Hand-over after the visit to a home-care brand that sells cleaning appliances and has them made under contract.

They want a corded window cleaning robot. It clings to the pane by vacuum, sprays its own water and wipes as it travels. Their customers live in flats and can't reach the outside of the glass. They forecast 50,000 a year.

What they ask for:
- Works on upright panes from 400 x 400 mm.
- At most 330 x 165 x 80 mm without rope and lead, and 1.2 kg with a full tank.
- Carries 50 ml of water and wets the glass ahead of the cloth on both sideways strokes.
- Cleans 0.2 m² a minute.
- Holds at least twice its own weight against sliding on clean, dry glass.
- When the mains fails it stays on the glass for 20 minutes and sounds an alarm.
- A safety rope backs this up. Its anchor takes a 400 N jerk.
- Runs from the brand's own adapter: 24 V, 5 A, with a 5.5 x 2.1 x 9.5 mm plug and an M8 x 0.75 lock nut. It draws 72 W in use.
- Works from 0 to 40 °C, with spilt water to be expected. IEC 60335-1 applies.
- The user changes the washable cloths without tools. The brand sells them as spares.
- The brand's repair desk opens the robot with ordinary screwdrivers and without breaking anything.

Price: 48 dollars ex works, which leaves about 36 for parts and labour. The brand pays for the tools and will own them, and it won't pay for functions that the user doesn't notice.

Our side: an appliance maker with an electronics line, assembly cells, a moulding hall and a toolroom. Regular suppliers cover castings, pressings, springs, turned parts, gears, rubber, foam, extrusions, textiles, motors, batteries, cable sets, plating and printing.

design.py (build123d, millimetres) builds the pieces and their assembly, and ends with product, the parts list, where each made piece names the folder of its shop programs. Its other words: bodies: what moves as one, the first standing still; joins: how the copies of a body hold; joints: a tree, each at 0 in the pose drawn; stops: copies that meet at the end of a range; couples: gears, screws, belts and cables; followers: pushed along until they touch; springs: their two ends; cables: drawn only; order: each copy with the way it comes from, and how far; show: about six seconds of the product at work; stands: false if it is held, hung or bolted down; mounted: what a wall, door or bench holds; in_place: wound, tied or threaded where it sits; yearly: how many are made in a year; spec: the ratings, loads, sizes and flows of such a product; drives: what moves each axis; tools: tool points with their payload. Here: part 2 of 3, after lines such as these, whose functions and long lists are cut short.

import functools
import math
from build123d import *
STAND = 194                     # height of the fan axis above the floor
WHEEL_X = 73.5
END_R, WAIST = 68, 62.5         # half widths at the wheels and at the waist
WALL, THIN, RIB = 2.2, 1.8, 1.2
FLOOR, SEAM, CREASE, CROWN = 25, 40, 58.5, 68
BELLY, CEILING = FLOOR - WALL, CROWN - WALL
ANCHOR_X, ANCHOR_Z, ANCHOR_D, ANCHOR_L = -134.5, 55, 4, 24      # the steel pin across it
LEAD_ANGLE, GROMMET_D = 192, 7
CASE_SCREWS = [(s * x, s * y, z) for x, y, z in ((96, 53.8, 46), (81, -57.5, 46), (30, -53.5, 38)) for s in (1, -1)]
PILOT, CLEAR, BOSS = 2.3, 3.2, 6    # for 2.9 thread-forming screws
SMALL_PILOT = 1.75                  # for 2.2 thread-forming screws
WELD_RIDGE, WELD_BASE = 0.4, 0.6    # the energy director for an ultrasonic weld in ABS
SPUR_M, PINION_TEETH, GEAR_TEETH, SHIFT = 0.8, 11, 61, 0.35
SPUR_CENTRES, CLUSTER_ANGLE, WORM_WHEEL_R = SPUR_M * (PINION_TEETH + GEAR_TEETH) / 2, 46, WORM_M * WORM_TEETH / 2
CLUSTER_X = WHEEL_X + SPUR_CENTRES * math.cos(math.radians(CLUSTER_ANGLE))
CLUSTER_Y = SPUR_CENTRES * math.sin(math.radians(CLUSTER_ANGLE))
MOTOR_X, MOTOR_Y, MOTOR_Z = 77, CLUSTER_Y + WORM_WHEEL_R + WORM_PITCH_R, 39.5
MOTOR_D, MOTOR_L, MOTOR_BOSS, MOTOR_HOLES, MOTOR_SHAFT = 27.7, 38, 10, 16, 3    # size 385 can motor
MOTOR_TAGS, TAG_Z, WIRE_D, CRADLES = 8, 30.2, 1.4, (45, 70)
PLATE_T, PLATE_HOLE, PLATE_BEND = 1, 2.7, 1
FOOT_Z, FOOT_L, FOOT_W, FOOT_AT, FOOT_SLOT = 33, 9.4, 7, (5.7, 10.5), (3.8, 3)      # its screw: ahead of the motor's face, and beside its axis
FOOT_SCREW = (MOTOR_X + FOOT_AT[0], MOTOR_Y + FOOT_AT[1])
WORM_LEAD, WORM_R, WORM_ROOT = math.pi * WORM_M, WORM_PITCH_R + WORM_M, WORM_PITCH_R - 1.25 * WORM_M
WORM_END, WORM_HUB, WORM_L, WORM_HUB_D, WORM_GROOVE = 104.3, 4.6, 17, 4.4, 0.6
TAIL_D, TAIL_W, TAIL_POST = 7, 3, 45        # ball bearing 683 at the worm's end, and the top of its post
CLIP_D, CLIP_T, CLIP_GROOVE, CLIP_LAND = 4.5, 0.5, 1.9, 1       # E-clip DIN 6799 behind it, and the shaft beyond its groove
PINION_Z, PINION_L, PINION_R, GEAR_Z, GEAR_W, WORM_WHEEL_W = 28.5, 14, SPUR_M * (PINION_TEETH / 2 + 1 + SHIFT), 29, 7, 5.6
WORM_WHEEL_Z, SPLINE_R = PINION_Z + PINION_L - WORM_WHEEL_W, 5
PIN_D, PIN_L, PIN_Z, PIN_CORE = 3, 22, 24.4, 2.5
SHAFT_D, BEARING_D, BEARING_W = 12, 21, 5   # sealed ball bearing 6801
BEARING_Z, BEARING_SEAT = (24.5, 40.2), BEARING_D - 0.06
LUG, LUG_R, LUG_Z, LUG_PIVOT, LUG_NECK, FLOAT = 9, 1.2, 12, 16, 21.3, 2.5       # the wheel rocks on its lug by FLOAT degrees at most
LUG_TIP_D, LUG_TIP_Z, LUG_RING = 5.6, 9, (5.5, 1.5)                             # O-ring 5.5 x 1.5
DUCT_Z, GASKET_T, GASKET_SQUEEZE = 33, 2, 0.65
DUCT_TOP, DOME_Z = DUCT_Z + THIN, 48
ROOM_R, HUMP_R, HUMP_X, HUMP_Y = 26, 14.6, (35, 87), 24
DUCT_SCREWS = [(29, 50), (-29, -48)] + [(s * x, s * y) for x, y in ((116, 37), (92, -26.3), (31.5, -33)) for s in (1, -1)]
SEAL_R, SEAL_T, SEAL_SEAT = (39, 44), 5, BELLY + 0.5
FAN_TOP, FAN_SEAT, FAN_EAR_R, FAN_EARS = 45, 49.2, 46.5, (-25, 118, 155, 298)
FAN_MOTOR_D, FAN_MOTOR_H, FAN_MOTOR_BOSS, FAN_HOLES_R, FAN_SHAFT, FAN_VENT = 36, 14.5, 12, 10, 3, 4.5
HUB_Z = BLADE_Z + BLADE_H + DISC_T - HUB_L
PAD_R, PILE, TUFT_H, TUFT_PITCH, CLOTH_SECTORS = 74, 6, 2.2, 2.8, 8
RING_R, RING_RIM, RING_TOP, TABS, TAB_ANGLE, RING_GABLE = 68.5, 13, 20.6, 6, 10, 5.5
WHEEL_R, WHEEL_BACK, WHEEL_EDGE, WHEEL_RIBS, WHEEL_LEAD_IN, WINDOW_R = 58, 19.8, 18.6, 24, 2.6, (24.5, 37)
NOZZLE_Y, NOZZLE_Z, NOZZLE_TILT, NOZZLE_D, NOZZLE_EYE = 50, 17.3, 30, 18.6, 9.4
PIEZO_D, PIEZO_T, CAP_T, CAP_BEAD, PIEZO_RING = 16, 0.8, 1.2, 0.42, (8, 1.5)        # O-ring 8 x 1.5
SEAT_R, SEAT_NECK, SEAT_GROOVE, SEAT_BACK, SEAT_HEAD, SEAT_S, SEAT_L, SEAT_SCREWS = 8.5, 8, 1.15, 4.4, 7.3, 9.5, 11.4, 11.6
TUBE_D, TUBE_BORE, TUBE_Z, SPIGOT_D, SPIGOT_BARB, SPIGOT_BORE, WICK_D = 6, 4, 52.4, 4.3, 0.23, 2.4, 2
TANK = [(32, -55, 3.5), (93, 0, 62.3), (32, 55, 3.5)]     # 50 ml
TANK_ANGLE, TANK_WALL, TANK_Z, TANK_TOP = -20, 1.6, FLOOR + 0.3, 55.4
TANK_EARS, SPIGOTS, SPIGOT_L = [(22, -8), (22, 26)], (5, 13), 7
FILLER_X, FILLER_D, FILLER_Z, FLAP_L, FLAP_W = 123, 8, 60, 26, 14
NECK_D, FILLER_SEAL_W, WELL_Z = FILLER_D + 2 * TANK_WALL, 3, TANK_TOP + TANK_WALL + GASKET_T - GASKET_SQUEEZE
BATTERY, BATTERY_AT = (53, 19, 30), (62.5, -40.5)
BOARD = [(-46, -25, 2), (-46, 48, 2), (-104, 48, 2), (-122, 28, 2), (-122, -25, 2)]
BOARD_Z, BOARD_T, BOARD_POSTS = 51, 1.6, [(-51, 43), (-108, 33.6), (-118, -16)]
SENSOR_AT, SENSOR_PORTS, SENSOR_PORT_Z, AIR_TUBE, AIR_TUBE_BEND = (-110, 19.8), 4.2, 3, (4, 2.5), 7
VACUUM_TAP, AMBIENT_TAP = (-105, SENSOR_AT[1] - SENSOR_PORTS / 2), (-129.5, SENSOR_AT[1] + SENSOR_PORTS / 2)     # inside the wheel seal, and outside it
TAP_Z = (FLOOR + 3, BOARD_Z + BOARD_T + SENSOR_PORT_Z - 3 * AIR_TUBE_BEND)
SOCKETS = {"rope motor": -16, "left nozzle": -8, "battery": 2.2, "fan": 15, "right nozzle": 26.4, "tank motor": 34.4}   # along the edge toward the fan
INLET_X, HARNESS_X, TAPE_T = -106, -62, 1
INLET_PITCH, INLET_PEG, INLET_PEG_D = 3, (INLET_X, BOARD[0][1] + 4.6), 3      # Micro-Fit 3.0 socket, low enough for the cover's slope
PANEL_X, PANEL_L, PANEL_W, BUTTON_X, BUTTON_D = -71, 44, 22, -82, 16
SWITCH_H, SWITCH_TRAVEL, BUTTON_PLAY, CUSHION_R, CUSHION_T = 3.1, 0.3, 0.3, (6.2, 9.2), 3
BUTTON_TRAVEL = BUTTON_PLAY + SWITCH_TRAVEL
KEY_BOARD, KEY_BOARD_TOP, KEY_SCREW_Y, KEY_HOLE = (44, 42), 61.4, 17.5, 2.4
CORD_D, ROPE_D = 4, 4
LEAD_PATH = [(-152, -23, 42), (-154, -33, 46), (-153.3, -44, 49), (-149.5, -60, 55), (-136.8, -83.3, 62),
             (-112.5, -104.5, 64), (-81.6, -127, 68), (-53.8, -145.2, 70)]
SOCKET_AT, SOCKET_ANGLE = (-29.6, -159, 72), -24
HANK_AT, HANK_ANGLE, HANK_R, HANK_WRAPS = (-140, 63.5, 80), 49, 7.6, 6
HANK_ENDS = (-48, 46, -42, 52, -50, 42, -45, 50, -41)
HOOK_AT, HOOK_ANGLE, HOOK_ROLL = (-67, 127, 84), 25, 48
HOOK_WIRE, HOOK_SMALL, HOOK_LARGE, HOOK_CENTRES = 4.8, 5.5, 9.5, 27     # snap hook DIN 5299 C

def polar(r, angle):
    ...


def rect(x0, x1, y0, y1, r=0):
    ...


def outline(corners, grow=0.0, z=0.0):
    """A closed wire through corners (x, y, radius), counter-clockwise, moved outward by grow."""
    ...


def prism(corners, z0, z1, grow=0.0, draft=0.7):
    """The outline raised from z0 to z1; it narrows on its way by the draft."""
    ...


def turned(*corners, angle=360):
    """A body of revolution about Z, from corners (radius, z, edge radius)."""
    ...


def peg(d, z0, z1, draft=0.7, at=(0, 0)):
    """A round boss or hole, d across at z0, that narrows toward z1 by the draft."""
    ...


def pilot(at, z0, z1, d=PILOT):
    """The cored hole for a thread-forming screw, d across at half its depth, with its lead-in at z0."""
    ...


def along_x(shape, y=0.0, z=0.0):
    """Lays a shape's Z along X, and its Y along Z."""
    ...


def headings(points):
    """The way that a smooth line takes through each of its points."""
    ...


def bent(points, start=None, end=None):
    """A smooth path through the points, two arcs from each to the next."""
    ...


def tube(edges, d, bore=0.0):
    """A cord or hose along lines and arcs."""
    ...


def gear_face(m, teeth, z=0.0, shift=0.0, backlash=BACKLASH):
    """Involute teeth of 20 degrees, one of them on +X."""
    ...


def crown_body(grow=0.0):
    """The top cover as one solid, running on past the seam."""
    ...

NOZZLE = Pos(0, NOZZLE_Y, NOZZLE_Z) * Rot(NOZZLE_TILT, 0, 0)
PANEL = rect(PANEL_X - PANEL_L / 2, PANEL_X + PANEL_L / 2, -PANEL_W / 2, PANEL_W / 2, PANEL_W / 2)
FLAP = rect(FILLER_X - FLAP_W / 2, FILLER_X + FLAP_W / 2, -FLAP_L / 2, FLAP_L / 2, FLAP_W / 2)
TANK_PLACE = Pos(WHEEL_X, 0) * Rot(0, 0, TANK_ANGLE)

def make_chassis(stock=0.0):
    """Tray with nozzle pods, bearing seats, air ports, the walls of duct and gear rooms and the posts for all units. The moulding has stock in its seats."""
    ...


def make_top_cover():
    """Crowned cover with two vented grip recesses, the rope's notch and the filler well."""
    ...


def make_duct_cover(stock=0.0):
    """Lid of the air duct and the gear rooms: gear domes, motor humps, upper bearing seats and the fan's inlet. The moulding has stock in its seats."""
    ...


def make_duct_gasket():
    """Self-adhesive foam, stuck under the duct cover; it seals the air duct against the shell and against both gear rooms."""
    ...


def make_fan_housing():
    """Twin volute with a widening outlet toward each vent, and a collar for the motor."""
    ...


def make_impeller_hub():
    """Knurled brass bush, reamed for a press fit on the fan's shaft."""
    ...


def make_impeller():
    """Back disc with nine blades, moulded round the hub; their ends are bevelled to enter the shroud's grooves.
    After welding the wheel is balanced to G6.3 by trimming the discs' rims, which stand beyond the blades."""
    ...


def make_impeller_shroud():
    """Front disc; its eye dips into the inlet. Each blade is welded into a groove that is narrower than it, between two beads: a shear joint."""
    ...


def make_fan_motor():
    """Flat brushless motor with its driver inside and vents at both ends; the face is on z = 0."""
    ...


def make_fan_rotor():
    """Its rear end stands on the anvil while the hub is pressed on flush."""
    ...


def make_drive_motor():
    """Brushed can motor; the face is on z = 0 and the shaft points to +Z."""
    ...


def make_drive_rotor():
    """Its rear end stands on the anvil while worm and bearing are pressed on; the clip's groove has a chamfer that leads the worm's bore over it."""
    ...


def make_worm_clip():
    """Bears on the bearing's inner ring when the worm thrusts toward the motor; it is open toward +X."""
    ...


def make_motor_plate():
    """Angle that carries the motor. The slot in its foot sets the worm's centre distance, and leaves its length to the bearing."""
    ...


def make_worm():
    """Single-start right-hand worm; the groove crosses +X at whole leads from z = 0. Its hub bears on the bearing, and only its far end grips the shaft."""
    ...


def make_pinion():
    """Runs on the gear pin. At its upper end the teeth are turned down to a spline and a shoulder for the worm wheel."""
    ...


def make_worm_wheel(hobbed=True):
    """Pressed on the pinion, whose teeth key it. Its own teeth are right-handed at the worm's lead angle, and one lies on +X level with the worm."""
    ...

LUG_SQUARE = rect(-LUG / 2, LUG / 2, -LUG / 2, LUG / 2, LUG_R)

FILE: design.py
def make_output_gear():
    """Gear, hollow shaft and square lug in one piece. The lug tapers below its pivot so that the wheel can rock; the screw seats on its tip."""
    r, rim, web = SHAFT_D / 2 + 0.04, SPUR_M * (GEAR_TEETH / 2 - 1.25 - SHIFT) - 2.2, GEAR_Z + 2.4
    low, high, top, neck = BEARING_Z[0] + BEARING_W, BEARING_Z[1] - 0.15, BEARING_Z[1] + BEARING_W - 0.2, LUG_NECK
    with BuildPart() as gear:
        add(Solid.extrude(gear_face(SPUR_M, GEAR_TEETH, GEAR_Z, -SHIFT), (0, 0, GEAR_W)))
        add([peg(2 * rim, GEAR_Z, web, 1), peg(2 * rim, GEAR_Z + GEAR_W, web + WALL, 1)], mode=Mode.SUBTRACT)
        add(turned((0, neck), (r - 0.15, neck), (r, BEARING_Z[0]), (r, low), (r + 1.1, low), (r + 1.25, web + 1), (r + 1.1, high), (r, high),
                   (r, top - 0.5), (r - 0.5, top), (0, top)))
        add([prism(LUG_SQUARE, neck, LUG_PIVOT, draft=0.55), prism(LUG_SQUARE, LUG_PIVOT, LUG_Z, -0.06, FLOAT), peg(LUG_TIP_D, LUG_Z, LUG_TIP_Z)])
        add([peg(8.2, top, neck + 2, 0.6), pilot((0, 0), LUG_TIP_Z, neck + 2)], mode=Mode.SUBTRACT)
        with PolarLocations(14, 6):
            add(peg(8, web - 1, web + WALL + 1, 0), mode=Mode.SUBTRACT)
    return gear.part


def make_bearing_ring(bore, outside, width=BEARING_W, edge=0.3):
    with BuildPart() as ring:
        add(turned(*rect(bore / 2, outside / 2, 0, width, edge)))
    return ring.part


def make_o_ring(bore, cord):
    with BuildPart() as ring:
        Torus((bore + cord) / 2, cord / 2)
    return ring.part


def make_pin(d, length):
    with BuildPart() as pin:
        add(peg(d, 0, length, 0))
        chamfer(pin.edges().filter_by(GeomType.CIRCLE), d / 10)
    return pin.part


def make_screw(d, length, head, high, point=0.8, flange=0):
    """Pan head screw with a cross recess, and with a flange of that diameter."""
    tip = 0.1 * d if point > 0.5 else 0.38 * d
    with BuildPart() as screw:
        add(turned((0, -length), (tip, -length), (d / 2, point * d - length), (d / 2, 0), (head / 2, 0), (head / 2, high, 0.55 * high), (0, high)))
        if flange:
            add(peg(flange, 0, 0.7, 0))
        add([Rot(0, 0, a) * prism(rect(-0.27 * head, 0.27 * head, -0.06 * head, 0.06 * head), high, 0.4 * high, draft=0) for a in (0, 90)], mode=Mode.SUBTRACT)
    return screw.part


# ---------------------------------------------------------------- wheel, ring and cloth

def wheel_section(inset):
    """The wheel's dished back and its rim, down to the cloth."""
    return [(0, PILE - 1), (WHEEL_R - inset + 0.13, PILE - 1), (WHEEL_R - inset, WHEEL_EDGE - inset, 0.2),
            (SEAL_R[1] + 1, WHEEL_BACK - inset), (0, WHEEL_BACK - inset)]


def make_wheel():
    """Suction cup with round-footed radial ribs that carry the cloth. Its socket flares above the lug's pivot, so that it lies flat on the glass by itself."""
    under, foot, seat, floor = WHEEL_BACK - THIN, PILE + 0.1, PILE + THIN, LUG_Z - THIN
    spoke = [(-0.55, foot, 0.5), (0.55, foot, 0.5), (0.68, under + 0.5), (-0.68, under + 0.5)]
    with BuildPart() as wheel:
        add(turned(*wheel_section(0)))
        split(bisect_by=Plane.XY.offset(seat), keep=Keep.TOP)
        add([turned(*wheel_section(THIN)), turned((WHEEL_R - 0.6, seat), (RING_R, seat), (WHEEL_R + 0.08, seat + WHEEL_LEAD_IN))], mode=Mode.SUBTRACT)
        with BuildSketch(Plane.XY.offset(WHEEL_BACK)) as windows:
            Circle(WINDOW_R[1])
            Circle(WINDOW_R[0], mode=Mode.SUBTRACT)
            with PolarLocations(WINDOW_R[1], WHEEL_RIBS // 2):
                Rectangle(WINDOW_R[1], 4, mode=Mode.SUBTRACT)
            fillet(windows.vertices(), 2)
        extrude(amount=-THIN, mode=Mode.SUBTRACT)
        inside = turned(*wheel_section(THIN - 0.3)) - turned(*rect(WHEEL_R - 2.6, RING_R, 0, seat))
        spokes = [along_x(prism(spoke, r, WHEEL_R, draft=0)) & inside for r in (7, sum(SEAL_R) / 2)]
        add([Rot(0, 0, 360 * k / WHEEL_RIBS) * spokes[k % 2] for k in range(WHEEL_RIBS)])
        add([turned((r - 0.5, under - 5), (r + 0.5, under - 5), (r + 0.6, under), (r - 0.6, under)) for r in (WINDOW_R[0] - 2, sum(SEAL_R) / 2)])
        add(turned((5, foot), (7.9, foot), (8.1, under), (0, under), (0, floor), (4.9, floor)))
        add([prism(LUG_SQUARE, LUG_PIVOT, LUG_Z, 0.03, 0.55), prism(LUG_SQUARE, LUG_PIVOT, WHEEL_BACK, 0.03, -FLOAT - 0.5),
             prism(LUG_SQUARE, WHEEL_BACK, WHEEL_BACK - 0.6, 0.7, 45), peg(LUG_TIP_D + 0.6, foot, LUG_Z, 0)], mode=Mode.SUBTRACT)
    return wheel.part


def make_cleaning_ring():
    """Carries the cloth. Its gabled teeth turn it until the wheel's ribs drop between them, and six springy tabs hook over the wheel's edge."""
    bore, seat, hook, teeth = WHEEL_R + 0.2, PILE + THIN, WHEEL_R - 0.67, WHEEL_R - 3.3
    half, ridge = teeth * math.pi / WHEEL_RIBS + 0.5, seat + RING_GABLE + 0.4
    with BuildPart() as ring:
        add(turned((WHEEL_R - 5.5, PILE), (RING_R, PILE, 3), (RING_R - 0.1, RING_RIM, 0.7), (RING_R - 1.7, RING_RIM, 0.7), (RING_R - THIN, seat, 1.2),
                   (bore + 1.75, seat, 0.5), (bore + 1.55, RING_TOP), (bore + 0.13, RING_TOP), (bore, seat), (teeth + 0.9, seat), (teeth + 0.8, ridge),
                   (teeth - 0.8, ridge), (teeth - 0.9, seat), (WHEEL_R - 5.5, seat)))
        with PolarLocations(0, TABS):
            add(turned((bore + 0.5, WHEEL_EDGE - 0.4), (bore + 0.5, RING_TOP), (bore + 0.13, RING_TOP), (hook, WHEEL_EDGE + 0.6), (hook, WHEEL_EDGE + 0.3), angle=TAB_ANGLE))
            add([Rot(0, 0, a) * prism(rect(hook - 0.5, bore + 3, -1, 1), RING_TOP, seat + 1) for a in (0, TAB_ANGLE)], mode=Mode.SUBTRACT)
        with PolarLocations(0, WHEEL_RIBS):
            add(along_x(prism([(-0.8, PILE), (0.8, PILE), (0.8, seat), (half, ridge), (-half, ridge), (-0.8, seat)], teeth - 4, teeth + 1.1, draft=0)), mode=Mode.SUBTRACT)
    return ring.part


def make_cloth():
    r, hem, step = PAD_R - TUFT_H, WHEEL_R + 0.6, 360 / CLOTH_SECTORS
    skin = [(0, TUFT_H), (r - 7, TUFT_H), (r - 3.8, TUFT_H + 1), (r - 1.3, TUFT_H + 3.2), (r, TUFT_H + 6.2), (r, TUFT_H + 9.3),
            (r - 1.7, TUFT_H + 12.2), (r - 4.7, TUFT_H + 13.9), (hem, TUFT_H + 14.4)]
    tuft = prism([polar(1.25, 90 * k) for k in range(4)], -0.6, TUFT_H, draft=2)
    tufts = []
    for (r0, z0), (r1, z1) in zip(skin, skin[1:]):
        rows, facing = max(int(math.hypot(r1 - r0, z1 - z0) / TUFT_PITCH), 1), 180 - math.degrees(math.atan2(z1 - z0, r1 - r0))
        for row in range(rows):
            radius, z = r0 + (r1 - r0) * (row + 0.5) / rows, z0 + (z1 - z0) * (row + 0.5) / rows
            count = int(radius * math.radians(step) / TUFT_PITCH)
            for k in range(count):
                n = len(tufts)
                stray = 0.7 * math.sin(2.1 * n + row) * (1 < row < rows - 1)
                lie = Rot(12 * math.sin(2.4 * n), 12 * math.cos(3.7 * n), 137.5 * n)
                tufts.append(Rot(0, 0, step * (k + 0.5) / count) * Pos(radius + stray, 0, z) * Rot(0, facing, 0) * lie * tuft)
    with BuildPart() as sector:
        add(turned(*skin, (hem, RING_RIM), (RING_R, RING_RIM), (RING_R, PILE, 3), (0, PILE), angle=step))
        add(tufts)
    cuts = [Plane.XZ, Plane.XZ.rotated((0, 0, step))]
    skin = Shell([face for face in sector.faces() if not any(all(cut.contains(tuple(v), 1e-4) for v in face.vertices()) for cut in cuts)])
    return Solid(Shell([face for k in range(CLOTH_SECTORS) for face in (Rot(0, 0, step * k) * skin).faces()]))


def make_wheel_seal():
    """Soft foam ring that rubs on the wheel's back and follows its tilt."""
    with BuildPart() as seal:
        with BuildSketch():
            Circle(SEAL_R[1])
            Circle(SEAL_R[0], mode=Mode.SUBTRACT)
        extrude(amount=SEAL_T)
    return seal.part


# ---------------------------------------------------------------- spray

def make_nozzle_cap():
    """Its face is on z = 0; a step centres the disc, the skirt is snug on the seat's head."""
    r, step, bore, back = NOZZLE_D / 2, PIEZO_D / 2 + 0.08, SEAT_R - 0.04, SEAT_S - 0.2
    with BuildPart() as cap:
        add(turned((NOZZLE_EYE / 2 + 0.3, 0), (r - 0.09, 0, 0.7), (r, back), (bore, back), (bore - CAP_BEAD, SEAT_HEAD + 0.9), (bore - CAP_BEAD, SEAT_HEAD),
                   (bore, SEAT_HEAD), (bore - 0.06, CAP_T + 0.6), (step + 0.02, CAP_T + 0.6), (step, CAP_T), (NOZZLE_EYE / 2, CAP_T)))
    return cap.part


def make_piezo_disc():
    """Ceramic ring on a perforated steel membrane with a domed middle."""
    with BuildPart() as disc:
        add(turned((0, -0.5), (1.2, -0.5, 2), (2.1, 0.2), (2.7, 0.2), (2.7, -0.4), (3.9, -0.4, 0.2), (3.9, 0), (PIEZO_D / 2, 0), (PIEZO_D / 2, PIEZO_T), (0, PIEZO_T)))
    return disc.part


def spigot(root, tip):
    """A barbed spigot for the water tube, along Z."""
    r, back = SPIGOT_D / 2, math.copysign(1, root - tip)
    return turned((0, root), (r + 0.06, root), (r, tip + 2.7 * back), (r + SPIGOT_BARB, tip + 2.4 * back), (r, tip), (0, tip))


SEAT_NOTCH = rect(-0.9, 0.9, SEAT_R - 1.8, SEAT_R + 1)


def make_nozzle_seat():
    """Rigid body of a nozzle, screwed into its pod. An O-ring seals behind the disc, whose lead lies in an open notch outside it;
    a flat throat holds the wick against the disc."""
    face, floor = CAP_T + PIEZO_T + 0.2, CAP_T + PIEZO_T + SEAT_GROOVE
    inner, outer = PIEZO_RING[0] / 2 - 0.05, PIEZO_RING[0] / 2 + PIEZO_RING[1] + 0.35
    screws = [(s * SEAT_SCREWS / 2, 0) for s in (1, -1)]
    with BuildPart() as seat:
        add(turned((0, floor), (inner - 1.3, floor), (inner - 1, face), (inner, face), (inner, floor), (outer, floor), (outer, face), (SEAT_R - 0.5, face),
                   (SEAT_R - 0.06, face + 1.5), (SEAT_R, SEAT_HEAD), (SEAT_NECK, SEAT_HEAD), (SEAT_NECK - 0.03, SEAT_S), (SEAT_NECK - 1.15, SEAT_S),
                   (SEAT_NECK - 1.25, SEAT_BACK), (0, SEAT_BACK)))
        add([spigot(SEAT_BACK, SEAT_L)] + [peg(4.3, SEAT_BACK, SEAT_S, at=at) for at in screws])
        add([pilot(at, SEAT_S, SEAT_BACK - 0.15, SMALL_PILOT) for at in screws], mode=Mode.SUBTRACT)
        add([peg(SPIGOT_BORE + 0.1, SEAT_L, SEAT_BACK, 0.55), prism(rect(-1.9, 1.9, 0.1 - WICK_D / 2, WICK_D / 2 - 0.1, 0.8), face, SEAT_BACK, draft=0)], mode=Mode.SUBTRACT)
        add([prism(SEAT_NOTCH, SEAT_HEAD, end, draft=-0.6) for end in (face, SEAT_S)], mode=Mode.SUBTRACT)
        # flat that keeps the gate's scar clear of the cap
        add(prism(rect(-4, 4, -SEAT_R - 1, -SEAT_NECK - 0.02), SEAT_HEAD, face, draft=-0.6), mode=Mode.SUBTRACT)
    return seat.part


SPIGOT_PAD = rect(TANK[0][0] - 0.6, TANK[0][0] + 1, SPIGOTS[0] - 3, SPIGOTS[1] + 3)


def make_tank():
    """Cup with two barbed spigots in the wall that is lowest on the pane."""
    wall, tip = TANK[0][0], TANK[0][0] - SPIGOT_L
    with BuildPart() as tank:
        add(prism(TANK, TANK_TOP, TANK_Z, draft=1))
        fillet(tank.edges().group_by(Axis.Z)[0], 2.4)
        add([prism(SPIGOT_PAD, TUBE_Z, z, draft=1.5) for z in (TANK_TOP, TUBE_Z - 3)] + [along_x(spigot(wall + 1, tip), y, TUBE_Z) for y in SPIGOTS])
        with BuildPart(mode=Mode.SUBTRACT) as water:
            add(prism(TANK, TANK_TOP, TANK_Z + TANK_WALL, -TANK_WALL, 1))
            fillet(water.edges().group_by(Axis.Z)[0], 0.8)
        add([along_x(peg(SPIGOT_BORE + 0.1, tip, wall + 3, 0.55), y, TUBE_Z) for y in SPIGOTS], mode=Mode.SUBTRACT)
    return tank.part


FILLER_AT = polar(FILLER_X - WHEEL_X, -TANK_ANGLE)


def make_tank_lid():
    """With a lip that locates it, a weld ridge all round, the filler neck and the two ears by which the tank is screwed down."""
    top = TANK_TOP + TANK_WALL
    with BuildPart() as lid:
        add(prism(TANK, TANK_TOP, top, draft=0))
        add([prism([(x - 4, y - 4, 4), (x + 12, y - 4), (x + 12, y + 4), (x - 4, y + 4, 4)], TANK_TOP, top, draft=0) for x, y in TANK_EARS])
        add(prism(TANK, TANK_TOP, TANK_TOP - 1.2, -TANK_WALL - 0.1, 4) - prism(TANK, TANK_TOP, TANK_TOP - 1.2, -TANK_WALL - 1.2, 0))
        add(prism(TANK, TANK_TOP, TANK_TOP - WELD_RIDGE, WELD_BASE / 2 - TANK_WALL / 2, 33) - prism(TANK, TANK_TOP, TANK_TOP - WELD_RIDGE, -WELD_BASE / 2 - TANK_WALL / 2, -33))
        add(peg(NECK_D, top, FILLER_Z, 1, FILLER_AT))
        add([peg(FILLER_D, FILLER_Z, TANK_TOP, 0.6, FILLER_AT)] + [peg(CLEAR, top, TANK_TOP, 0, at) for at in TANK_EARS], mode=Mode.SUBTRACT)
    return lid.part


def make_filler_seal():
    """Self-adhesive foam washer round the tank's neck, which the cover's well squeezes."""
    with BuildPart() as seal:
        with BuildSketch():
            Circle(NECK_D / 2 + FILLER_SEAL_W)
            Circle(NECK_D / 2, mode=Mode.SUBTRACT)
        extrude(amount=GASKET_T)
    return seal.part


def make_filler_plug():
    """Flap that lies flush with the crown, with a nail notch, a barbed stopper and a pinhole that lets air in but holds water back."""
    r, end, at = FILLER_D / 2, TANK_TOP - 1.8, (FILLER_X, 0)
    with BuildPart() as plug:
        add(prism(FLAP, FILLER_Z, CROWN, draft=0))
        add(crown_body(), mode=Mode.INTERSECT)
        add(Pos(FILLER_X, 0) * turned((0, end), (r - 0.3, end), (r + 0.55, TANK_TOP - 0.6), (r + 0.55, TANK_TOP - 0.3), (r + 0.25, TANK_TOP), (r + 0.25, FILLER_Z), (0, FILLER_Z)))
        add([peg(0.6, FILLER_Z, CROWN, 0, at), peg(1.8, FILLER_Z + 2.7, CROWN, -1, at)], mode=Mode.SUBTRACT)
        add([peg(5, end, FILLER_Z + 1.5, 2, at), peg(7, CROWN, FILLER_Z + 1.8, 0, (FILLER_X, FLAP_L / 2))], mode=Mode.SUBTRACT)
    return plug.part


def water_way(side, into_tank, into_seat):
    """From so far behind the tip of one of the tank's spigots to the nozzle on that side."""
    outlet = TANK_PLACE * Pos(TANK[0][0] - SPIGOT_L, SPIGOTS[side > 0], TUBE_Z)
    seat = Rot(0, 0, 90 - 90 * side) * NOZZLE
    start, free = ((outlet * Pos(x, 0)).position for x in (into_tank, -1))
    mouth, end = ((seat * Pos(0, 0, s)).position for s in (SEAT_L + 1, into_seat))
    between = [(70, 13, TUBE_Z), (44, 17, TUBE_Z), (22, 27, TUBE_Z + 0.5)] if side > 0 else [(72, 1, TUBE_Z), (44, -11, TUBE_Z), (22, -27, TUBE_Z + 0.5)]
    between += [(10, side * 37, TUBE_Z + 0.3), (2.2, side * 42.6, 46), (0, side * 42.6, 36.5)]
    return [Edge.make_line(start, free), *bent([free, *between, mouth], free - start, end - mouth), Edge.make_line(mouth, end)]


def make_water_tube(side):
    """Silicone tube, stretched over a barb at each end."""
    with BuildPart() as hose:
        add(tube(water_way(side, SPIGOT_L - 1, SEAT_BACK + 0.3), TUBE_D, TUBE_BORE))
    return hose.part


def make_wick(side):
    """Cord from the tank's corner on that side, through the tube, to the back of the disc: it empties the tank at any tilt, and carries water past trapped air."""
    wall, y, run = TANK[0][0] + TANK_WALL, SPIGOTS[side > 0], water_way(side, SPIGOT_L + TANK_WALL, CAP_T + PIEZO_T)
    inside = [(wall + 2, 47 * side, SEAM), (wall + 3, y + 20 * side, SEAM + 4), (wall + 4, y + 4 * side, TUBE_Z - 1), (wall, y, TUBE_Z)]
    with BuildPart() as wick:
        add(tube(bent([(TANK_PLACE * Pos(*at)).position for at in inside], end=run[0].tangent_at(0)) + run, WICK_D))
    return wick.part


# ---------------------------------------------------------------- electrics

def make_battery():
    with BuildPart() as battery:
        Box(*BATTERY, align=(Align.CENTER, Align.CENTER, Align.MIN))
        fillet(battery.edges(), 2)
    return battery.part


def make_battery_tape():
    """Double-sided foam tape."""
    with BuildPart() as tape:
        with BuildSketch():
            RectangleRounded(BATTERY[0] - 8, BATTERY[1] - 4, 1)
        extrude(amount=TAPE_T)
    return tape.part


def make_main_board():
    with BuildPart() as board:
        with BuildSketch():
            add(Face(outline(BOARD)))
            with Locations(*BOARD_POSTS):
                Circle(CLEAR / 2, mode=Mode.SUBTRACT)
            with Locations(INLET_PEG):
                Circle(INLET_PEG_D / 2, mode=Mode.SUBTRACT)
        extrude(amount=BOARD_T)
    return board.part


def make_cover_board():
    with BuildPart() as board:
        with BuildSketch():
            RectangleRounded(*KEY_BOARD, 2)
            with Locations((BUTTON_X - PANEL_X, 0)), GridLocations(0, 2 * KEY_SCREW_Y, 1, 2):
                Circle(KEY_HOLE / 2, mode=Mode.SUBTRACT)
        extrude(amount=BOARD_T)
    return board.part


def make_pressure_sensor():
    """XGZP6899D; its two barbed ports point to -Y."""
    ports = lambda shape: [Rot(0, 0, -90) * along_x(shape, s * SENSOR_PORTS / 2, SENSOR_PORT_Z) for s in (1, -1)]
    with BuildPart() as sensor:
        add(prism(rect(-6, 6, -6, 6, 0.5), 0, 2 * SENSOR_PORT_Z, draft=0))
        with GridLocations(14.8, 2.54, 2, 4):
            Box(3, 0.6, 0.3, align=(Align.CENTER, Align.CENTER, Align.MIN))
        add(ports(turned((0, 5), (1.2, 5), (1.2, 9.5), (1.5, 9.5), (1.2, 12.5), (0, 12.5))))
        add(ports(peg(1.1, 4, 12.5, 0)), mode=Mode.SUBTRACT)
    return sensor.part


def make_pressure_tube(tap):
    """From a port of the sensor down round the board's edge to that nipple; the one for the vacuum turns back under the board."""
    (x, y), edge, z, r = tap, AMBIENT_TAP[0], BOARD_Z + BOARD_T + SENSOR_PORT_Z, AIR_TUBE_BEND
    run = [Edge.make_line((SENSOR_AT[0] - 7, y, z), (edge + r, y, z)), Edge.make_tangent_arc((edge + r, y, z), (-1, 0, 0), (edge, y, z - r))]
    if x > edge:
        run += [Edge.make_tangent_arc((edge, y, z - r), (0, 0, -1), (edge + r, y, z - 2 * r)), Edge.make_line((edge + r, y, z - 2 * r), (x - r, y, z - 2 * r)),
                Edge.make_tangent_arc((x - r, y, z - 2 * r), (1, 0, 0), (x, y, z - 3 * r))]
    with BuildPart() as hose:
        add(tube([*run, Edge.make_line(run[-1].position_at(1), (x, y, TAP_Z[0]))], *AIR_TUBE))
    return hose.part


def make_light_window():
    """Smoked window over the lights and the infrared receiver; its flange is bonded under the cover."""
    foot = CEILING - 1.4
    with BuildPart() as window:
        add([prism(PANEL, CEILING, CROWN, draft=1), prism(PANEL, foot, CEILING, 2.2, 0)])
        add([prism(PANEL, foot, CROWN - 1.5, -1.4, 1), peg(BUTTON_D + 0.4, foot, CROWN, 0, (BUTTON_X, 0))], mode=Mode.SUBTRACT)
    return window.part


def make_button():
    """Its skirt stands on the cushion, which holds its flange against the window and its stem clear of the switch."""
    r, stem, flange, skirt = BUTTON_D / 2, KEY_BOARD_TOP + SWITCH_H + BUTTON_PLAY, CROWN - 1.5, KEY_BOARD_TOP + 0.8 * CUSHION_T
    with BuildPart() as button:
        add(turned((0, stem), (1.25, stem), (1.3, CROWN - 1.2), (r - 1.3, CROWN - 1.2), (r - 1.25, skirt), (r - 0.05, skirt), (r, flange - 1.1), (r + 1.2, flange - 1.1),
                   (r + 1.2, flange), (r, flange), (r - 0.03, CROWN + 0.2, 0.6), (0, CROWN + 0.2)))
    return button.part


def make_button_cushion():
    """Self-adhesive foam ring, the button's spring."""
    with BuildPart() as cushion:
        with BuildSketch():
            Circle(CUSHION_R[1])
            Circle(CUSHION_R[0], mode=Mode.SUBTRACT)
        extrude(amount=CUSHION_T)
    return cushion.part


def make_switch():
    with BuildPart() as switch:
        add(prism(rect(-3, 3, -3, 3, 0.4), 0, SWITCH_H - 0.6, draft=0))
        add(peg(3.1, SWITCH_H, 1.2 - SWITCH_TRAVEL, 0), mode=Mode.SUBTRACT)
    return switch.part


def make_switch_plunger():
    with BuildPart() as plunger:
        add(peg(3, 1.2, SWITCH_H, 0))
    return plunger.part


# ---------------------------------------------------------------- lead, rope and carabiner

GROMMET = Pos(-WHEEL_X, 0, SEAM) * Rot(0, 0, LEAD_ANGLE) * Pos(END_R, 0) * Rot(0, 90, 0)
SOCKET = Pos(*SOCKET_AT) * Rot(0, 0, SOCKET_ANGLE) * Rot(0, 90, 0)
SOCKET_L, BARREL_D, BARREL_OUT, BARREL_IN, BARREL_BORE_L = 33.5, 8, 7.2, 3.6, 10      # the barrel runs on inside the grip
HOOK = Pos(*HOOK_AT) * Rot(0, 0, HOOK_ANGLE) * Rot(HOOK_ROLL, 0, 0)


def make_dc_lead():
    """Cord with its moulded grommet, whose square neck keeps it from turning, ribbed strain relief and grip."""
    r = GROMMET_D / 2 + 0.05
    ribs = [corner for k in range(4) for corner in ((2.9 + 0.3 * k, 2.6 * k), (3.1 + 0.3 * k, 2.6 * k + 1.7), (2.4 + 0.3 * k, 2.6 * k + 1.7), (2.4 + 0.3 * k, 2.6 * k + 2.6))]
    at = lambda place, z: (place * Pos(0, 0, z)).position
    run = bent([at(GROMMET, 2.5), *LEAD_PATH, at(SOCKET, 0.8)], at(GROMMET, 1) - at(GROMMET, 0), at(SOCKET, 1) - at(SOCKET, 0))
    with BuildPart() as lead:
        add(GROMMET * turned((0, -5), (5, -5), (5, -2.9), (3, -2.9), (3, 0.1), (4.8, 0.1), (4.8, 1.4), (2.9, 3.5), (0, 3.5)))
        add(GROMMET * prism(rect(-r, r, -r, r, 1), -2.9, 0.1, draft=0))
        add(tube(run, CORD_D))
        add(SOCKET * turned((0, 0), *ribs, (4.2, 10.4), (7, 16, 2), (7, SOCKET_L, 0.8), (0, SOCKET_L)))
        add(SOCKET * peg(BARREL_D, SOCKET_L - BARREL_IN, SOCKET_L, 0), mode=Mode.SUBTRACT)
    return lead.part


def make_dc_socket():
    """Barrel for a 5.5 x 2.1 x 9.5 DC plug."""
    r, mouth, floor = BARREL_D / 2, BARREL_OUT, BARREL_OUT - BARREL_BORE_L
    with BuildPart() as barrel:
        add(turned((0, -BARREL_IN), (r, -BARREL_IN), (r, mouth - 0.4), (r - 0.4, mouth), (2.85, mouth), (2.85, floor), (1, floor), (1, mouth - 0.8, 0.8), (0, mouth - 0.8)))
    return barrel.part


def make_carabiner():
    """Pear-shaped snap hook; the small end is round the origin."""
    lean = math.degrees(math.asin((HOOK_LARGE - HOOK_SMALL) / HOOK_CENTRES))
    small = lambda a: Vector(*polar(HOOK_SMALL, a))
    large = lambda a: Vector(*polar(HOOK_LARGE, a)) + (HOOK_CENTRES, 0)
    a, b = small(-90 - lean), large(-90 - lean)
    frame = [Edge.make_three_point_arc(a, small(180), small(90 + lean)), Edge.make_line(small(90 + lean), large(90 + lean)),
             Edge.make_three_point_arc(large(90 + lean), large(0), b)]
    r, gap = HOOK_WIRE / 2, (b - a).length
    gate = Plane(a, z_dir=b - a)
    with BuildPart() as hook:
        add(tube(frame, HOOK_WIRE))
        add(gate * turned((0, 0), (r - 0.8, 0), (r - 0.8, 0.4), (r + 0.3, 0.4, 0.6), (r + 0.3, 7), (r, 8), (r, gap - 3, 1), (r - 0.9, gap - 3), (r - 0.9, gap - 2.4),
                          (r - 0.2, gap - 2.4), (r - 0.2, gap), (0, gap)))
        add(gate * Pos(0, 0, 3) * Rot(90, 0, 0) * peg(1.8, -r - 0.7, r + 0.7, 0))
    return hook.part

def make_rope():
    pitch, turn = ROPE_D + 0.15, (ANCHOR_D + ROPE_D) / 2
    coil = lambda place, r, x, way, start, sixths: [(place * Pos(x + way * pitch * k / 6, *polar(r, start + 60 * k))).position for k in range(sixths)]
    hank = Pos(*HANK_AT) * Rot(0, 0, HANK_ANGLE)
    in_hank = lambda x, r, a: (hank * Pos(x, *polar(r, a))).position
    in_hook = lambda *p: (HOOK * Pos(*p)).position
    round_pin = lambda y: [(ANCHOR_X + x, y, ANCHOR_Z + z) for x, z in (polar(turn, a) for a in range(-135 if y > 0 else -90, 136 if y < 0 else 91, 45))]
    low = ANCHOR_Z - turn
    points = [(-193, -17.4, 53), (-176, -9, 52), (-162, -3, low), (-150, -pitch / 2, low), (-140, -pitch / 2, low), *round_pin(-pitch / 2),
              (ANCHOR_X - turn - 0.6, 0, ANCHOR_Z), *round_pin(pitch / 2), (ANCHOR_X - 6, 2.2, ANCHOR_Z + turn)]
    points += coil(Pos(0, -pitch / 2, low), 4.8, ANCHOR_X - 12.5, -1, 90, 12)
    points += [(-162, -0.5, 56.5), (-174.5, 0.7, 61), (-183, 12, 62), (-179.5, 25, 62), (-166.5, 41, 63), (-153, 55, 66)]
    points += coil(hank, HANK_R + pitch, -3, 1, 270, 6 * HANK_WRAPS + 2)
    points += [in_hank(29, 14, 20), in_hank(40, 13, 55), in_hank(44, 8, 75), in_hank(33, 8, 90)]
    for k, end in enumerate(HANK_ENDS):
        a, way, flare = 90 + 36 * k, math.copysign(1, end), 13 if end > 0 else 10.5
        points += [in_hank(10 - way * 12, HANK_R, a), in_hank(10 + way * 12, HANK_R, a), in_hank(end - way * 14, flare - 1, a), in_hank(end - way * 4, flare, a),
                   in_hank(end, flare, a + 18), in_hank(end - way * 4, flare, a + 36), in_hank(end - way * 14, flare - 1, a + 36)]
    points += [in_hank(-2, HANK_R, 54), in_hank(20, HANK_R - 1, 54), in_hank(36, 2, 0), in_hank(54, 3, 180), (-87, 113, 83)]
    points += [in_hook(-18, 0, -0.5), in_hook(-11, 0, -2), *(in_hook(x - HOOK_SMALL, 0, z) for x, z in (polar(4.15, a) for a in range(-90, 91, 45)))]
    points += coil(HOOK, 6, -10.5, -1, 90, 13)
    points += [(-93, 122.5, 86), (-108, 123, 85), (-131, 123, 84)]
    with BuildPart() as rope:
        add(tube(bent(points), ROPE_D))
    return rope.part


# ---------------------------------------------------------------- where the pieces stand

ROBOT = Location(Plane((0, 0, STAND), x_dir=(0, 0, 1), z_dir=(0, 1, 0)))
ENDS = [ROBOT * Rot(0, 0, turn) for turn in (0, 180)]       # tank end, rope end
CLUSTER_TURN = CLUSTER_ANGLE + 180
WORM_TURN = 180 - 360 * (WORM_END - CLUSTER_X - WORM_WHEEL_R * math.radians(90 - CLUSTER_TURN)) / WORM_LEAD
HUBS = [end * Pos(WHEEL_X, 0) * Rot(0, 0, CLUSTER_ANGLE + 180 / GEAR_TEETH) for end in ENDS]
CLUSTERS = [end * Pos(CLUSTER_X, CLUSTER_Y) for end in ENDS]
MOTORS = [end * Location(Plane((MOTOR_X, MOTOR_Y, MOTOR_Z), x_dir=(0, 1, 0), z_dir=(1, 0, 0))) for end in ENDS]
TAILS = [place * Pos(0, 0, WORM_END - MOTOR_X) for place in MOTORS]
NOZZLES = [end * NOZZLE for end in ENDS]
FLIP = Rot(180, 0, 0)
KEY_BOARD_Z = KEY_BOARD_TOP - BOARD_T

if __name__ == "__main__":
    screw, small_screw, wheel_screw = make_screw(2.9, 9.5, 5.5, 2.4), make_screw(2.2, 6.5, 4.2, 1.8), make_screw(2.9, 9.5, 5.5, 2.4, flange=9)
    motor_screw, fan_screw = make_screw(2.5, 4, 5, 2.1, 0.12), make_screw(2.5, 5, 5, 2.1, 0.12)
    inner_ring, outer_ring, pin = make_bearing_ring(SHAFT_D, 14.9), make_bearing_ring(15.3, BEARING_D), make_pin(PIN_D, PIN_L)
    tail_inner, tail_outer = make_bearing_ring(MOTOR_SHAFT, 4.3, TAIL_W, 0.1), make_bearing_ring(4.7, TAIL_D, TAIL_W, 0.1)
    motor, rotor, plate, worm, clip = make_drive_motor(), make_drive_rotor(), make_motor_plate(), make_worm(), make_worm_clip()
    pinion, worm_wheel, gear, seal = make_pinion(), make_worm_wheel(), make_output_gear(), make_wheel_seal()
    wheel, ring, cloth, lug_ring = make_wheel(), make_cleaning_ring(), make_cloth(), make_o_ring(*LUG_RING)
    seat, disc, cap, piezo_ring = make_nozzle_seat(), make_piezo_disc(), make_nozzle_cap(), make_o_ring(*PIEZO_RING)
    assembly = Compound(children=[
        ROBOT * make_chassis(),  # Chassis-1
        ROBOT * make_top_cover(),  # Top cover-1
        ROBOT * Pos(ANCHOR_X, ANCHOR_L / 2, ANCHOR_Z) * Rot(90, 0, 0) * make_pin(ANCHOR_D, ANCHOR_L),  # Anchor pin-1
        *[ROBOT * Pos(x, y, z - 1.6) * FLIP * screw for x, y, z in CASE_SCREWS],  # Case screw
        *[hub * wheel for hub in HUBS],  # Wheel
        *[hub * ring for hub in HUBS],  # Cleaning ring
        *[hub * cloth for hub in HUBS],  # Cloth
        *[hub * Pos(0, 0, (LUG_TIP_Z + LUG_Z - THIN) / 2) * lug_ring for hub in HUBS],  # Wheel O-ring
        *[hub * Pos(0, 0, LUG_TIP_Z) * FLIP * wheel_screw for hub in HUBS],  # Wheel screw
        *[hub * Pos(0, 0, SEAL_SEAT - SEAL_T) * seal for hub in HUBS],  # Wheel seal
        *[hub * gear for hub in HUBS],  # Output gear
        *[hub * Pos(0, 0, z) * inner_ring for z in BEARING_Z for hub in HUBS],  # Bearing inner ring
        *[hub * Pos(0, 0, z) * outer_ring for z in BEARING_Z for hub in HUBS],  # Bearing outer ring
        *[place * Pos(0, 0, PIN_Z) * pin for place in CLUSTERS],  # Gear pin
        *[place * Pos(0, 0, PINION_Z) * Rot(0, 0, CLUSTER_TURN) * pinion for place in CLUSTERS],  # Pinion
        *[place * Pos(0, 0, WORM_WHEEL_Z) * Rot(0, 0, CLUSTER_TURN) * worm_wheel for place in CLUSTERS],  # Worm wheel
        *[place * motor for place in MOTORS],  # Drive motor
        *[place * rotor for place in MOTORS],  # Drive rotor
        *[place * plate for place in MOTORS],  # Motor plate
        *[place * Pos(0, s * MOTOR_HOLES / 2, PLATE_T) * motor_screw for place in MOTORS for s in (1, -1)],  # Motor screw
        *[end * Pos(*FOOT_SCREW, FOOT_Z + PLATE_T) * screw for end in ENDS],  # Motor foot screw
        *[place * FLIP * Rot(0, 0, WORM_TURN) * worm for place in TAILS],  # Worm
        *[place * tail_inner for place in TAILS],  # Worm bearing inner ring
        *[place * tail_outer for place in TAILS],  # Worm bearing outer ring
        *[place * Pos(0, 0, TAIL_W) * clip for place in TAILS],  # Worm clip
        ROBOT * Pos(0, 0, DUCT_Z - GASKET_T) * make_duct_gasket(),  # Duct gasket-1
        ROBOT * make_duct_cover(),  # Duct cover-1
        *[ROBOT * Pos(*at, DUCT_TOP) * screw for at in DUCT_SCREWS],  # Duct screw
        ROBOT * make_fan_housing(),  # Fan housing-1
        *[ROBOT * Pos(*polar(FAN_EAR_R, a), FAN_TOP + THIN) * screw for a in FAN_EARS],  # Fan housing screw
        ROBOT * Pos(0, 0, FAN_SEAT) * make_fan_motor(),  # Fan motor-1
        ROBOT * Pos(0, 0, FAN_SEAT) * make_fan_rotor(),  # Fan rotor-1
        *[ROBOT * Pos(*polar(FAN_HOLES_R, 120 * k), FAN_SEAT - THIN) * FLIP * fan_screw for k in range(3)],  # Fan motor screw
        ROBOT * Pos(0, 0, HUB_Z) * make_impeller_hub(),  # Impeller hub-1
        ROBOT * make_impeller(),  # Impeller-1
        ROBOT * make_impeller_shroud(),  # Impeller shroud-1
        ROBOT * TANK_PLACE * make_tank(),  # Tank-1
        ROBOT * TANK_PLACE * make_tank_lid(),  # Tank lid-1
        *[ROBOT * TANK_PLACE * Pos(*at, TANK_TOP + TANK_WALL) * screw for at in TANK_EARS],  # Tank screw
        ROBOT * Pos(FILLER_X, 0, TANK_TOP + TANK_WALL) * make_filler_seal(),  # Filler seal-1
        ROBOT * make_filler_plug(),  # Filler plug-1
        ROBOT * make_water_tube(1),  # Right water tube-1
        ROBOT * make_water_tube(-1),  # Left water tube-1
        ROBOT * make_wick(1),  # Right wick-1
        ROBOT * make_wick(-1),  # Left wick-1
        *[place * seat for place in NOZZLES],  # Nozzle seat
        *[place * Pos(s * SEAT_SCREWS / 2, 0, SEAT_S + THIN) * small_screw for place in NOZZLES for s in (1, -1)],  # Nozzle screw
        *[place * Pos(0, 0, CAP_T + PIEZO_T + SEAT_GROOVE / 2) * piezo_ring for place in NOZZLES],  # Nozzle O-ring
        *[place * Pos(0, 0, CAP_T) * disc for place in NOZZLES],  # Piezo disc
        *[place * cap for place in NOZZLES],  # Nozzle cap
        ROBOT * Pos(*BATTERY_AT, FLOOR) * make_battery_tape(),  # Battery tape-1
        ROBOT * Pos(*BATTERY_AT, FLOOR + TAPE_T) * make_battery(),  # Battery-1
        ROBOT * Pos(0, 0, BOARD_Z) * make_main_board(),  # Main board-1
        *[ROBOT * Pos(*at, BOARD_Z + BOARD_T) * screw for at in BOARD_POSTS],  # Board screw
        ROBOT * Pos(*SENSOR_AT, BOARD_Z + BOARD_T) * Rot(0, 0, -90) * make_pressure_sensor(),  # Pressure sensor-1
        ROBOT * make_pressure_tube(VACUUM_TAP),  # Pressure tube-1
        ROBOT * make_pressure_tube(AMBIENT_TAP),  # Reference tube-1
        ROBOT * make_light_window(),  # Light window-1
        ROBOT * Pos(BUTTON_X, 0) * make_button(),  # Button-1
        ROBOT * Pos(PANEL_X, 0, KEY_BOARD_Z) * make_cover_board(),  # Cover board-1
        ROBOT * Pos(BUTTON_X, 0, KEY_BOARD_TOP) * make_button_cushion(),  # Button cushion-1
        ROBOT * Pos(BUTTON_X, 0, KEY_BOARD_TOP) * make_switch(),  # Start switch-1
        ROBOT * Pos(BUTTON_X, 0, KEY_BOARD_TOP) * make_switch_plunger(),  # Switch plunger-1
        *[ROBOT * Pos(BUTTON_X, s * KEY_SCREW_Y, KEY_BOARD_Z) * FLIP * small_screw for s in (1, -1)],  # Cover board screw
        ROBOT * make_dc_lead(),  # DC lead-1
        ROBOT * SOCKET * Pos(0, 0, SOCKET_L) * make_dc_socket(),  # DC socket-1
        ROBOT * make_rope(),  # Safety rope-1
        ROBOT * HOOK * make_carabiner(),  # Carabiner-1
    ])


# ---------------------------------------------------------------- the product

def spot(*point, on=ROBOT):
    return list((on * Pos(*point)).position)


def way(*direction, on=ROBOT):
    return list(Vector(spot(*direction, on=on)) - on.position)


def copies(name, count=2):
    return [f"{name}-{k + 1}" for k in range(count)]


def made(material, finish, folder):
    return {"folder": folder, "material": material, "finish": finish}


def bought(name, finish, material, grams, **more):
    return {"bought": name, "finish": finish, "material": material, "grams": grams, **more}


def tapped(places, depth):
    return [{"male": False, "d": 2.5, "pitch": 0.45, "from": [x, y, 0], "to": [x, y, depth]} for x, y in places]


def cable(d, finish, points):
    """A wire on the body, smooth through its points."""
    p = [Vector(*point) for point in points]
    return {"d": d, "finish": finish, "through": [["body", spot(*at), way(*heading)] for at, heading in zip(p, headings(p))]}


def to_socket(name, side=0):
    """The last straight of a lead into its plug on the main board."""
    return [(BOARD[0][0] + x, SOCKETS[name] + side, BOARD_Z + BOARD_T + 2.6) for x in (6, 0.2, -3)]


def motor_wire(s, side):
    """From a motor's tag through its notch under the gasket, and up beside the fan."""
    y = MOTOR_Y + side * MOTOR_TAGS / 2
    up = [(s * x, s * y, z) for x, y, z in ((HUMP_X[0] + 1.8, y, TAG_Z), (HUMP_X[0] - THIN - 0.4, y, TAG_Z), (28, 40.5 + 1.5 * side, 35), (26.5, 42 + side, 45))]
    if s > 0:
        return up + [(22, 42 + side, 54), (10, 38 + side, 59), (-22, 35 + side, 56.5), *to_socket("tank motor", side)]
    return up + [(-27 + side, -36, 53.5 + side), (-28 + side, -26, 56), (-32 + side, -18.5 + side, 56), *to_socket("rope motor", side)]


def harness_wire(side):
    """A core of the harness between the boards; its loop lets the cover be lifted off, and its half twist brings pin 1 to pin 1."""
    low, high, edge = BOARD_Z + BOARD_T + 1.6, KEY_BOARD_TOP + 1.4, BOARD[1][1]
    return [(HARNESS_X - side, edge - 2, low), (HARNESS_X - side, edge + 2, low), (-68 - 0.3 * side, 55.5 - 0.3 * side, 56.5 + 0.8 * side), (-75 - 0.6 * side, 50, 58.5 + 0.7 * side),
            (-84 - side, 42, 60.5), (-79 - 0.5 * side, 33 - 0.9 * side, 62), (-67 - 0.4 * side, 30 - 0.9 * side, high), (HARNESS_X - side, 23, high),
            (HARNESS_X - side, KEY_BOARD[1] / 2 - 2, high)]


def nozzle_wire(s, side):
    apart = lambda points: [(x, y + 0.35 * side, z) for x, y, z in points]
    behind = [(Rot(0, 0, 90 - 90 * s) * NOZZLE * Pos(0.35 * s * side, y, z)).position for y, z in ((7.3, CAP_T + 0.9), (7.3, SEAT_BACK), (4.4, SEAT_S - 0.5), (4.2, SEAT_L + 2))]
    if s > 0:
        return behind + apart([(-3, 47.3, 39), (-9, 44, 49), (-22, 33, 53), (-32, 27.5, 55)]) + to_socket("right nozzle", side)
    return behind + apart([(-3, -47.3, 39), (-7, -44, 49), (-16, -28, 52), (-28, -11, 54)]) + to_socket("left nozzle", side)


OUT, IN = way(0, 0, 1), way(0, 0, -1)
put = lambda names, side=OUT, travel=50: {"put": names if isinstance(names, list) else [names], "from": side, "travel": travel}
TURNING = lambda k: [f"{name}-{k}" for name in ("Cloth", "Cleaning ring", "Wheel", "Wheel O-ring", "Wheel screw", "Output gear", "Bearing inner ring")] + [f"Bearing inner ring-{k + 2}"]
END_NAMES = ((1, "tank"), (2, "rope"))
TAPPING = {"bought": "TAPPING 2.9x9.5"}
DRIVE_MOTOR = "brushed DC motor 385, 24 V 10 W 6600 rpm, 3 mm shaft out at both ends and grooved at the front, with suppression capacitors"
FAN_MOTOR = "brushless DC fan motor 24 V 50 W 22000 rpm, wound for 17000 rpm at 14 V, with driver, PWM input and Hall tacho"
SWITCH, DC_LEAD = "tactile switch 6 x 6 x 3.1, 3.5 N, 12 V 50 mA", "DC lead 24 V 5 A, 2 x 0.75 mm2, with moulded grommet and 5.5 x 2.1 locking socket"
WICK = "braided polyester wick 2 mm"
# A motor of 14 mN m and 6600 rpm, geared 200 to 1. Worm, pin and teeth run in synthetic PTFE grease, NLGI 2, for 52% in all: the rated torque takes 11.5 mN m
WHEEL_RATED, WHEEL_PEAK, WHEEL_SPEED = 1.2, 2.0, 198

product = {
    "name": "Window cleaning robot",
    "yearly": 50000,
    "pieces": {
        "Chassis": made("ABS", "black plastic", "chassis"),
        "Top cover": made("ABS", "black plastic", "top_cover"),
        "Wheel": made("ABS", "black plastic", "wheel"),
        "Cleaning ring": made("PP", "black plastic", "cleaning_ring"),
        "Wheel seal": made("foam", "dark grey foam", "wheel_seal"),
        "Output gear": made("PA6-GF30", "white plastic", "output_gear"),
        "Pinion": made("brass C360", "brass", "pinion"),
        "Worm wheel": made("acetal (POM)", "white plastic", "worm_wheel"),
        "Motor plate": made("galvanised steel DX51D", "zinc steel", "motor_plate"),
        "Worm": made("brass C360", "brass", "worm"),
        "Duct gasket": made("foam", "dark grey foam", "duct_gasket"),
        "Duct cover": made("ABS", "black plastic", "duct_cover"),
        "Fan housing": made("ABS", "black plastic", "fan_housing"),
        "Impeller hub": made("brass C360", "brass", "impeller_hub"),
        "Impeller": made("PA6-GF30", "grey plastic", "impeller"),
        "Impeller shroud": made("PA6-GF30", "grey plastic", "impeller_shroud"),
        "Tank": made("ABS", "#cfe0e8 plastic", "tank"),
        "Tank lid": made("ABS", "#cfe0e8 plastic", "tank_lid"),
        "Filler plug": made("silicone", "black rubber", "filler_plug"),
        "Filler seal": made("foam", "dark grey foam", "filler_seal"),
        "Nozzle seat": made("ABS", "black plastic", "nozzle_seat"),
        "Nozzle cap": made("PP", "#303032 plastic", "nozzle_cap"),
        "Battery tape": made("foam", "white foam", "battery_tape"),
        "Light window": made("PC", "#262b36 plastic", "light_window"),
        "Button": made("ABS", "#303032 plastic", "button"),
        "Button cushion": made("foam", "dark grey foam", "button_cushion"),
        "Main board": made("FR4", "green", "main_board"),
        "Cover board": made("FR4", "green", "cover_board"),
        "Cloth": bought("microfibre cleaning cloth 148 mm with elastic hem", "#858386 fabric", "fabric", 16),
        "Case screw": TAPPING, "Motor foot screw": TAPPING, "Duct screw": TAPPING, "Fan housing screw": TAPPING, "Tank screw": TAPPING, "Board screw": TAPPING,
        "Cover board screw": {"bought": "TAPPING 2.2x6.5"}, "Nozzle screw": {"bought": "TAPPING 2.2x6.5"},
        "Wheel screw": bought("thread-forming screw 2.9 x 9.5 with a 9 mm flange head, A2", "stainless steel", "stainless steel 304", 0.9,
                              threads=[{"male": True, "d": 2.9, "pitch": -1.1, "from": [0, 0, 0], "to": [0, 0, -9.5]}]),
        "Wheel O-ring": {"bought": "ORING {}x{}".format(*LUG_RING)}, "Nozzle O-ring": {"bought": "ORING {}x{}".format(*PIEZO_RING)},
        "Motor screw": {"bought": "ISO7045 M2.5x4"}, "Fan motor screw": {"bought": "ISO7045 M2.5x5"},     # with a locking patch
        "Bearing inner ring": {"bought": "BEARING 6801"}, "Bearing outer ring": {"bought": "BEARING 6801"},
        "Worm bearing inner ring": {"bought": "BEARING 683"}, "Worm bearing outer ring": {"bought": "BEARING 683"},
        "Worm clip": {"bought": f"DIN6799 {CLIP_GROOVE}"},
        "Gear pin": {"bought": f"ISO2338 {PIN_D}x{PIN_L}"},
        "Anchor pin": {"bought": f"ISO2338 {ANCHOR_D}x{ANCHOR_L}", "material": "stainless steel 304", "finish": "stainless steel"},
        "Drive motor": bought(DRIVE_MOTOR, "zinc steel", "steel", 68.4, threads=tapped([(0, s * MOTOR_HOLES / 2) for s in (1, -1)], -4)),
        "Drive rotor": bought(DRIVE_MOTOR, "steel", "steel", 4),
        "Fan motor": bought(FAN_MOTOR, "zinc steel", "steel", 70, threads=tapped([polar(FAN_HOLES_R, 120 * k) for k in range(3)], 4)),
        "Fan rotor": bought(FAN_MOTOR, "steel", "steel", 1.4),
        "Right water tube": bought("silicone tube 6 x 4", "white rubber", "silicone", 2.6, tube=TUBE_D),
        "Left water tube": bought("silicone tube 6 x 4", "white rubber", "silicone", 2.6, tube=TUBE_D),
        "Right wick": bought(WICK, "white fabric", "fabric", 0.4), "Left wick": bought(WICK, "white fabric", "fabric", 0.4),
        "Pressure tube": bought("silicone tube 4 x 2.5", "white rubber", "silicone", 0.5, tube=AIR_TUBE[0]),
        "Reference tube": bought("silicone tube 4 x 2.5", "white rubber", "silicone", 0.3, tube=AIR_TUBE[0]),
        "Piezo disc": bought("ultrasonic atomiser disc 16 mm, 110 kHz 1.5 W, 3 nF", "stainless steel", "stainless steel 316", 0.6),
        "Battery": bought("lithium polymer battery 14.8 V 0.7 Ah with protection board, balancer and thermistor", "#2f5fa8 plastic", "PVC", 62),
        "Pressure sensor": bought("differential pressure sensor XGZP6899D 10 kPa, I2C, 3.3 V", "black plastic", "PPS-GF40", 1.2),
        "Start switch": bought(SWITCH, "steel", "PA6", 0.2), "Switch plunger": bought(SWITCH, "black plastic", "PA6", 0.05),
        "DC lead": bought(DC_LEAD, "black rubber", "TPE", 13), "DC socket": bought(DC_LEAD, "nickel", "brass", 1.7),
        "Safety rope": bought("braided polyester rope 4 mm, 80 kg", "black fabric", "fabric", 22),
        "Carabiner": bought("snap hook DIN 5299 C 5 x 50", "chrome", "steel", 15),
    },
    # The rope-end pad grips the glass; the body swings about it while the other pad wipes. In use the pads take turns at this
    "bodies": {
        "gripping wheel": TURNING(2),
        "body": ["Chassis-1", "Top cover-1", "Anchor pin-1", "Duct gasket-1", "Duct cover-1", "Fan housing-1", "Fan motor-1", "Tank-1", "Tank lid-1", "Filler seal-1", "Filler plug-1",
                 "Right water tube-1", "Left water tube-1", "Right wick-1", "Left wick-1", "Battery tape-1", "Battery-1", "Main board-1", "Pressure sensor-1", "Pressure tube-1", "Reference tube-1",
                 "Light window-1", "Cover board-1", "Button cushion-1", "Start switch-1", "DC lead-1", "DC socket-1", "Safety rope-1", "Carabiner-1",
                 *(copy for name, count in (("Case screw", 6), ("Wheel seal", 2), ("Bearing outer ring", 4), ("Gear pin", 2), ("Drive motor", 2), ("Motor plate", 2),
                                            ("Motor screw", 4), ("Motor foot screw", 2), ("Worm bearing outer ring", 2), ("Duct screw", 8), ("Fan housing screw", 4),
                                            ("Fan motor screw", 3), ("Tank screw", 2), ("Nozzle seat", 2), ("Nozzle screw", 4), ("Nozzle O-ring", 2),
                                            ("Piezo disc", 2), ("Nozzle cap", 2), ("Board screw", 3), ("Cover board screw", 2)) for copy in copies(name, count))],
        "wiping wheel": TURNING(1),
        **{f"{end} cluster": [f"Pinion-{k}", f"Worm wheel-{k}"] for k, end in END_NAMES},
        **{f"{end} worm": [f"Drive rotor-{k}", f"Worm-{k}", f"Worm bearing inner ring-{k}", f"Worm clip-{k}"] for k, end in END_NAMES},
        "impeller": ["Fan rotor-1", "Impeller hub-1", "Impeller-1", "Impeller shroud-1"],
        "button": ["Button-1"],
        "plunger": ["Switch plunger-1"],
    },
    # A cloth's press is the pull of its elastic hem; the welds are ultrasonic; the foam pieces carry their own glue
    "joins": [
        *(join for k in (1, 2) for join in (
            [f"Cleaning ring-{k}", f"Wheel-{k}", "snap"], [f"Cloth-{k}", f"Cleaning ring-{k}", "press"], [f"Wheel seal-{k}", "Chassis-1", "glue"],
            [f"Gear pin-{k}", "Chassis-1", "press"], [f"Worm-{k}", f"Drive rotor-{k}", "press"], [f"Worm wheel-{k}", f"Pinion-{k}", "press"],
            [f"Bearing outer ring-{k}", "Chassis-1", "press"], [f"Bearing outer ring-{k + 2}", "Duct cover-1", "press"],
            [f"Bearing inner ring-{k}", f"Output gear-{k}", "press"], [f"Bearing inner ring-{k + 2}", f"Output gear-{k}", "press"],
            [f"Worm bearing inner ring-{k}", f"Drive rotor-{k}", "press"], [f"Worm clip-{k}", f"Drive rotor-{k}", "snap"], [f"Nozzle cap-{k}", f"Nozzle seat-{k}", "snap"])),
        ["Impeller hub-1", "Fan rotor-1", "press"], ["Impeller-1", "Impeller hub-1", "overmould"],
        ["Impeller shroud-1", "Impeller-1", "weld"], ["Tank lid-1", "Tank-1", "weld"], ["Filler plug-1", "Tank lid-1", "press"], ["Filler seal-1", "Tank lid-1", "glue"],
        ["Right water tube-1", "Tank-1", "press"], ["Left water tube-1", "Tank-1", "press"],
        ["Right water tube-1", "Nozzle seat-1", "press"], ["Left water tube-1", "Nozzle seat-2", "press"],
        ["Right wick-1", "Nozzle seat-1", "press"], ["Left wick-1", "Nozzle seat-2", "press"],
        *([name, end, "press"] for name in ("Pressure tube-1", "Reference tube-1") for end in ("Chassis-1", "Pressure sensor-1")),
        ["Anchor pin-1", "Top cover-1", "press"], ["Safety rope-1", "Anchor pin-1", "tie"], ["Safety rope-1", "Carabiner-1", "tie"],
        ["Light window-1", "Top cover-1", "glue"], ["Battery tape-1", "Chassis-1", "glue"], ["Battery-1", "Battery tape-1", "glue"],
        ["Duct gasket-1", "Duct cover-1", "glue"], ["Button cushion-1", "Cover board-1", "glue"],
        ["Pressure sensor-1", "Main board-1", "solder"], ["Start switch-1", "Cover board-1", "solder"],
    ],
    "joints": [
        {"name": "rope wheel", "type": "hinge", "on": "gripping wheel", "moves": "body", "at": spot(-WHEEL_X, 0, GEAR_Z), "axis": IN},
        {"name": "tank wheel", "type": "hinge", "on": "body", "moves": "wiping wheel", "at": spot(WHEEL_X, 0, GEAR_Z), "axis": OUT},
        {"name": "fan", "type": "hinge", "on": "body", "moves": "impeller", "at": spot(0, 0, FAN_SEAT), "axis": OUT},
        *({"name": f"{end} cluster", "type": "hinge", "on": "body", "moves": f"{end} cluster", "at": spot(0, 0, WORM_WHEEL_Z, on=CLUSTERS[k - 1]), "axis": OUT} for k, end in END_NAMES),
        *({"name": f"{end} worm", "type": "hinge", "on": "body", "moves": f"{end} worm", "at": spot(0, 0, 0, on=MOTORS[k - 1]), "axis": way(0, 0, 1, on=MOTORS[k - 1])} for k, end in END_NAMES),
        {"name": "button", "type": "slide", "on": "body", "moves": "button", "at": spot(BUTTON_X, 0, CEILING), "axis": IN, "range": [0, BUTTON_TRAVEL]},
        {"name": "plunger", "type": "slide", "on": "body", "moves": "plunger", "at": spot(BUTTON_X, 0, KEY_BOARD_TOP + 2), "axis": IN, "range": [0, SWITCH_TRAVEL]},
    ],
    "followers": [{"joint": "plunger", "between": ["Switch plunger-1", "Button-1"], "toward": -1}],
    "springs": [{"copy": "Button cushion-1", "from": ["body", spot(BUTTON_X, 0, KEY_BOARD_TOP)], "to": ["button", spot(BUTTON_X, 0, KEY_BOARD_TOP + CUSHION_T)]}],
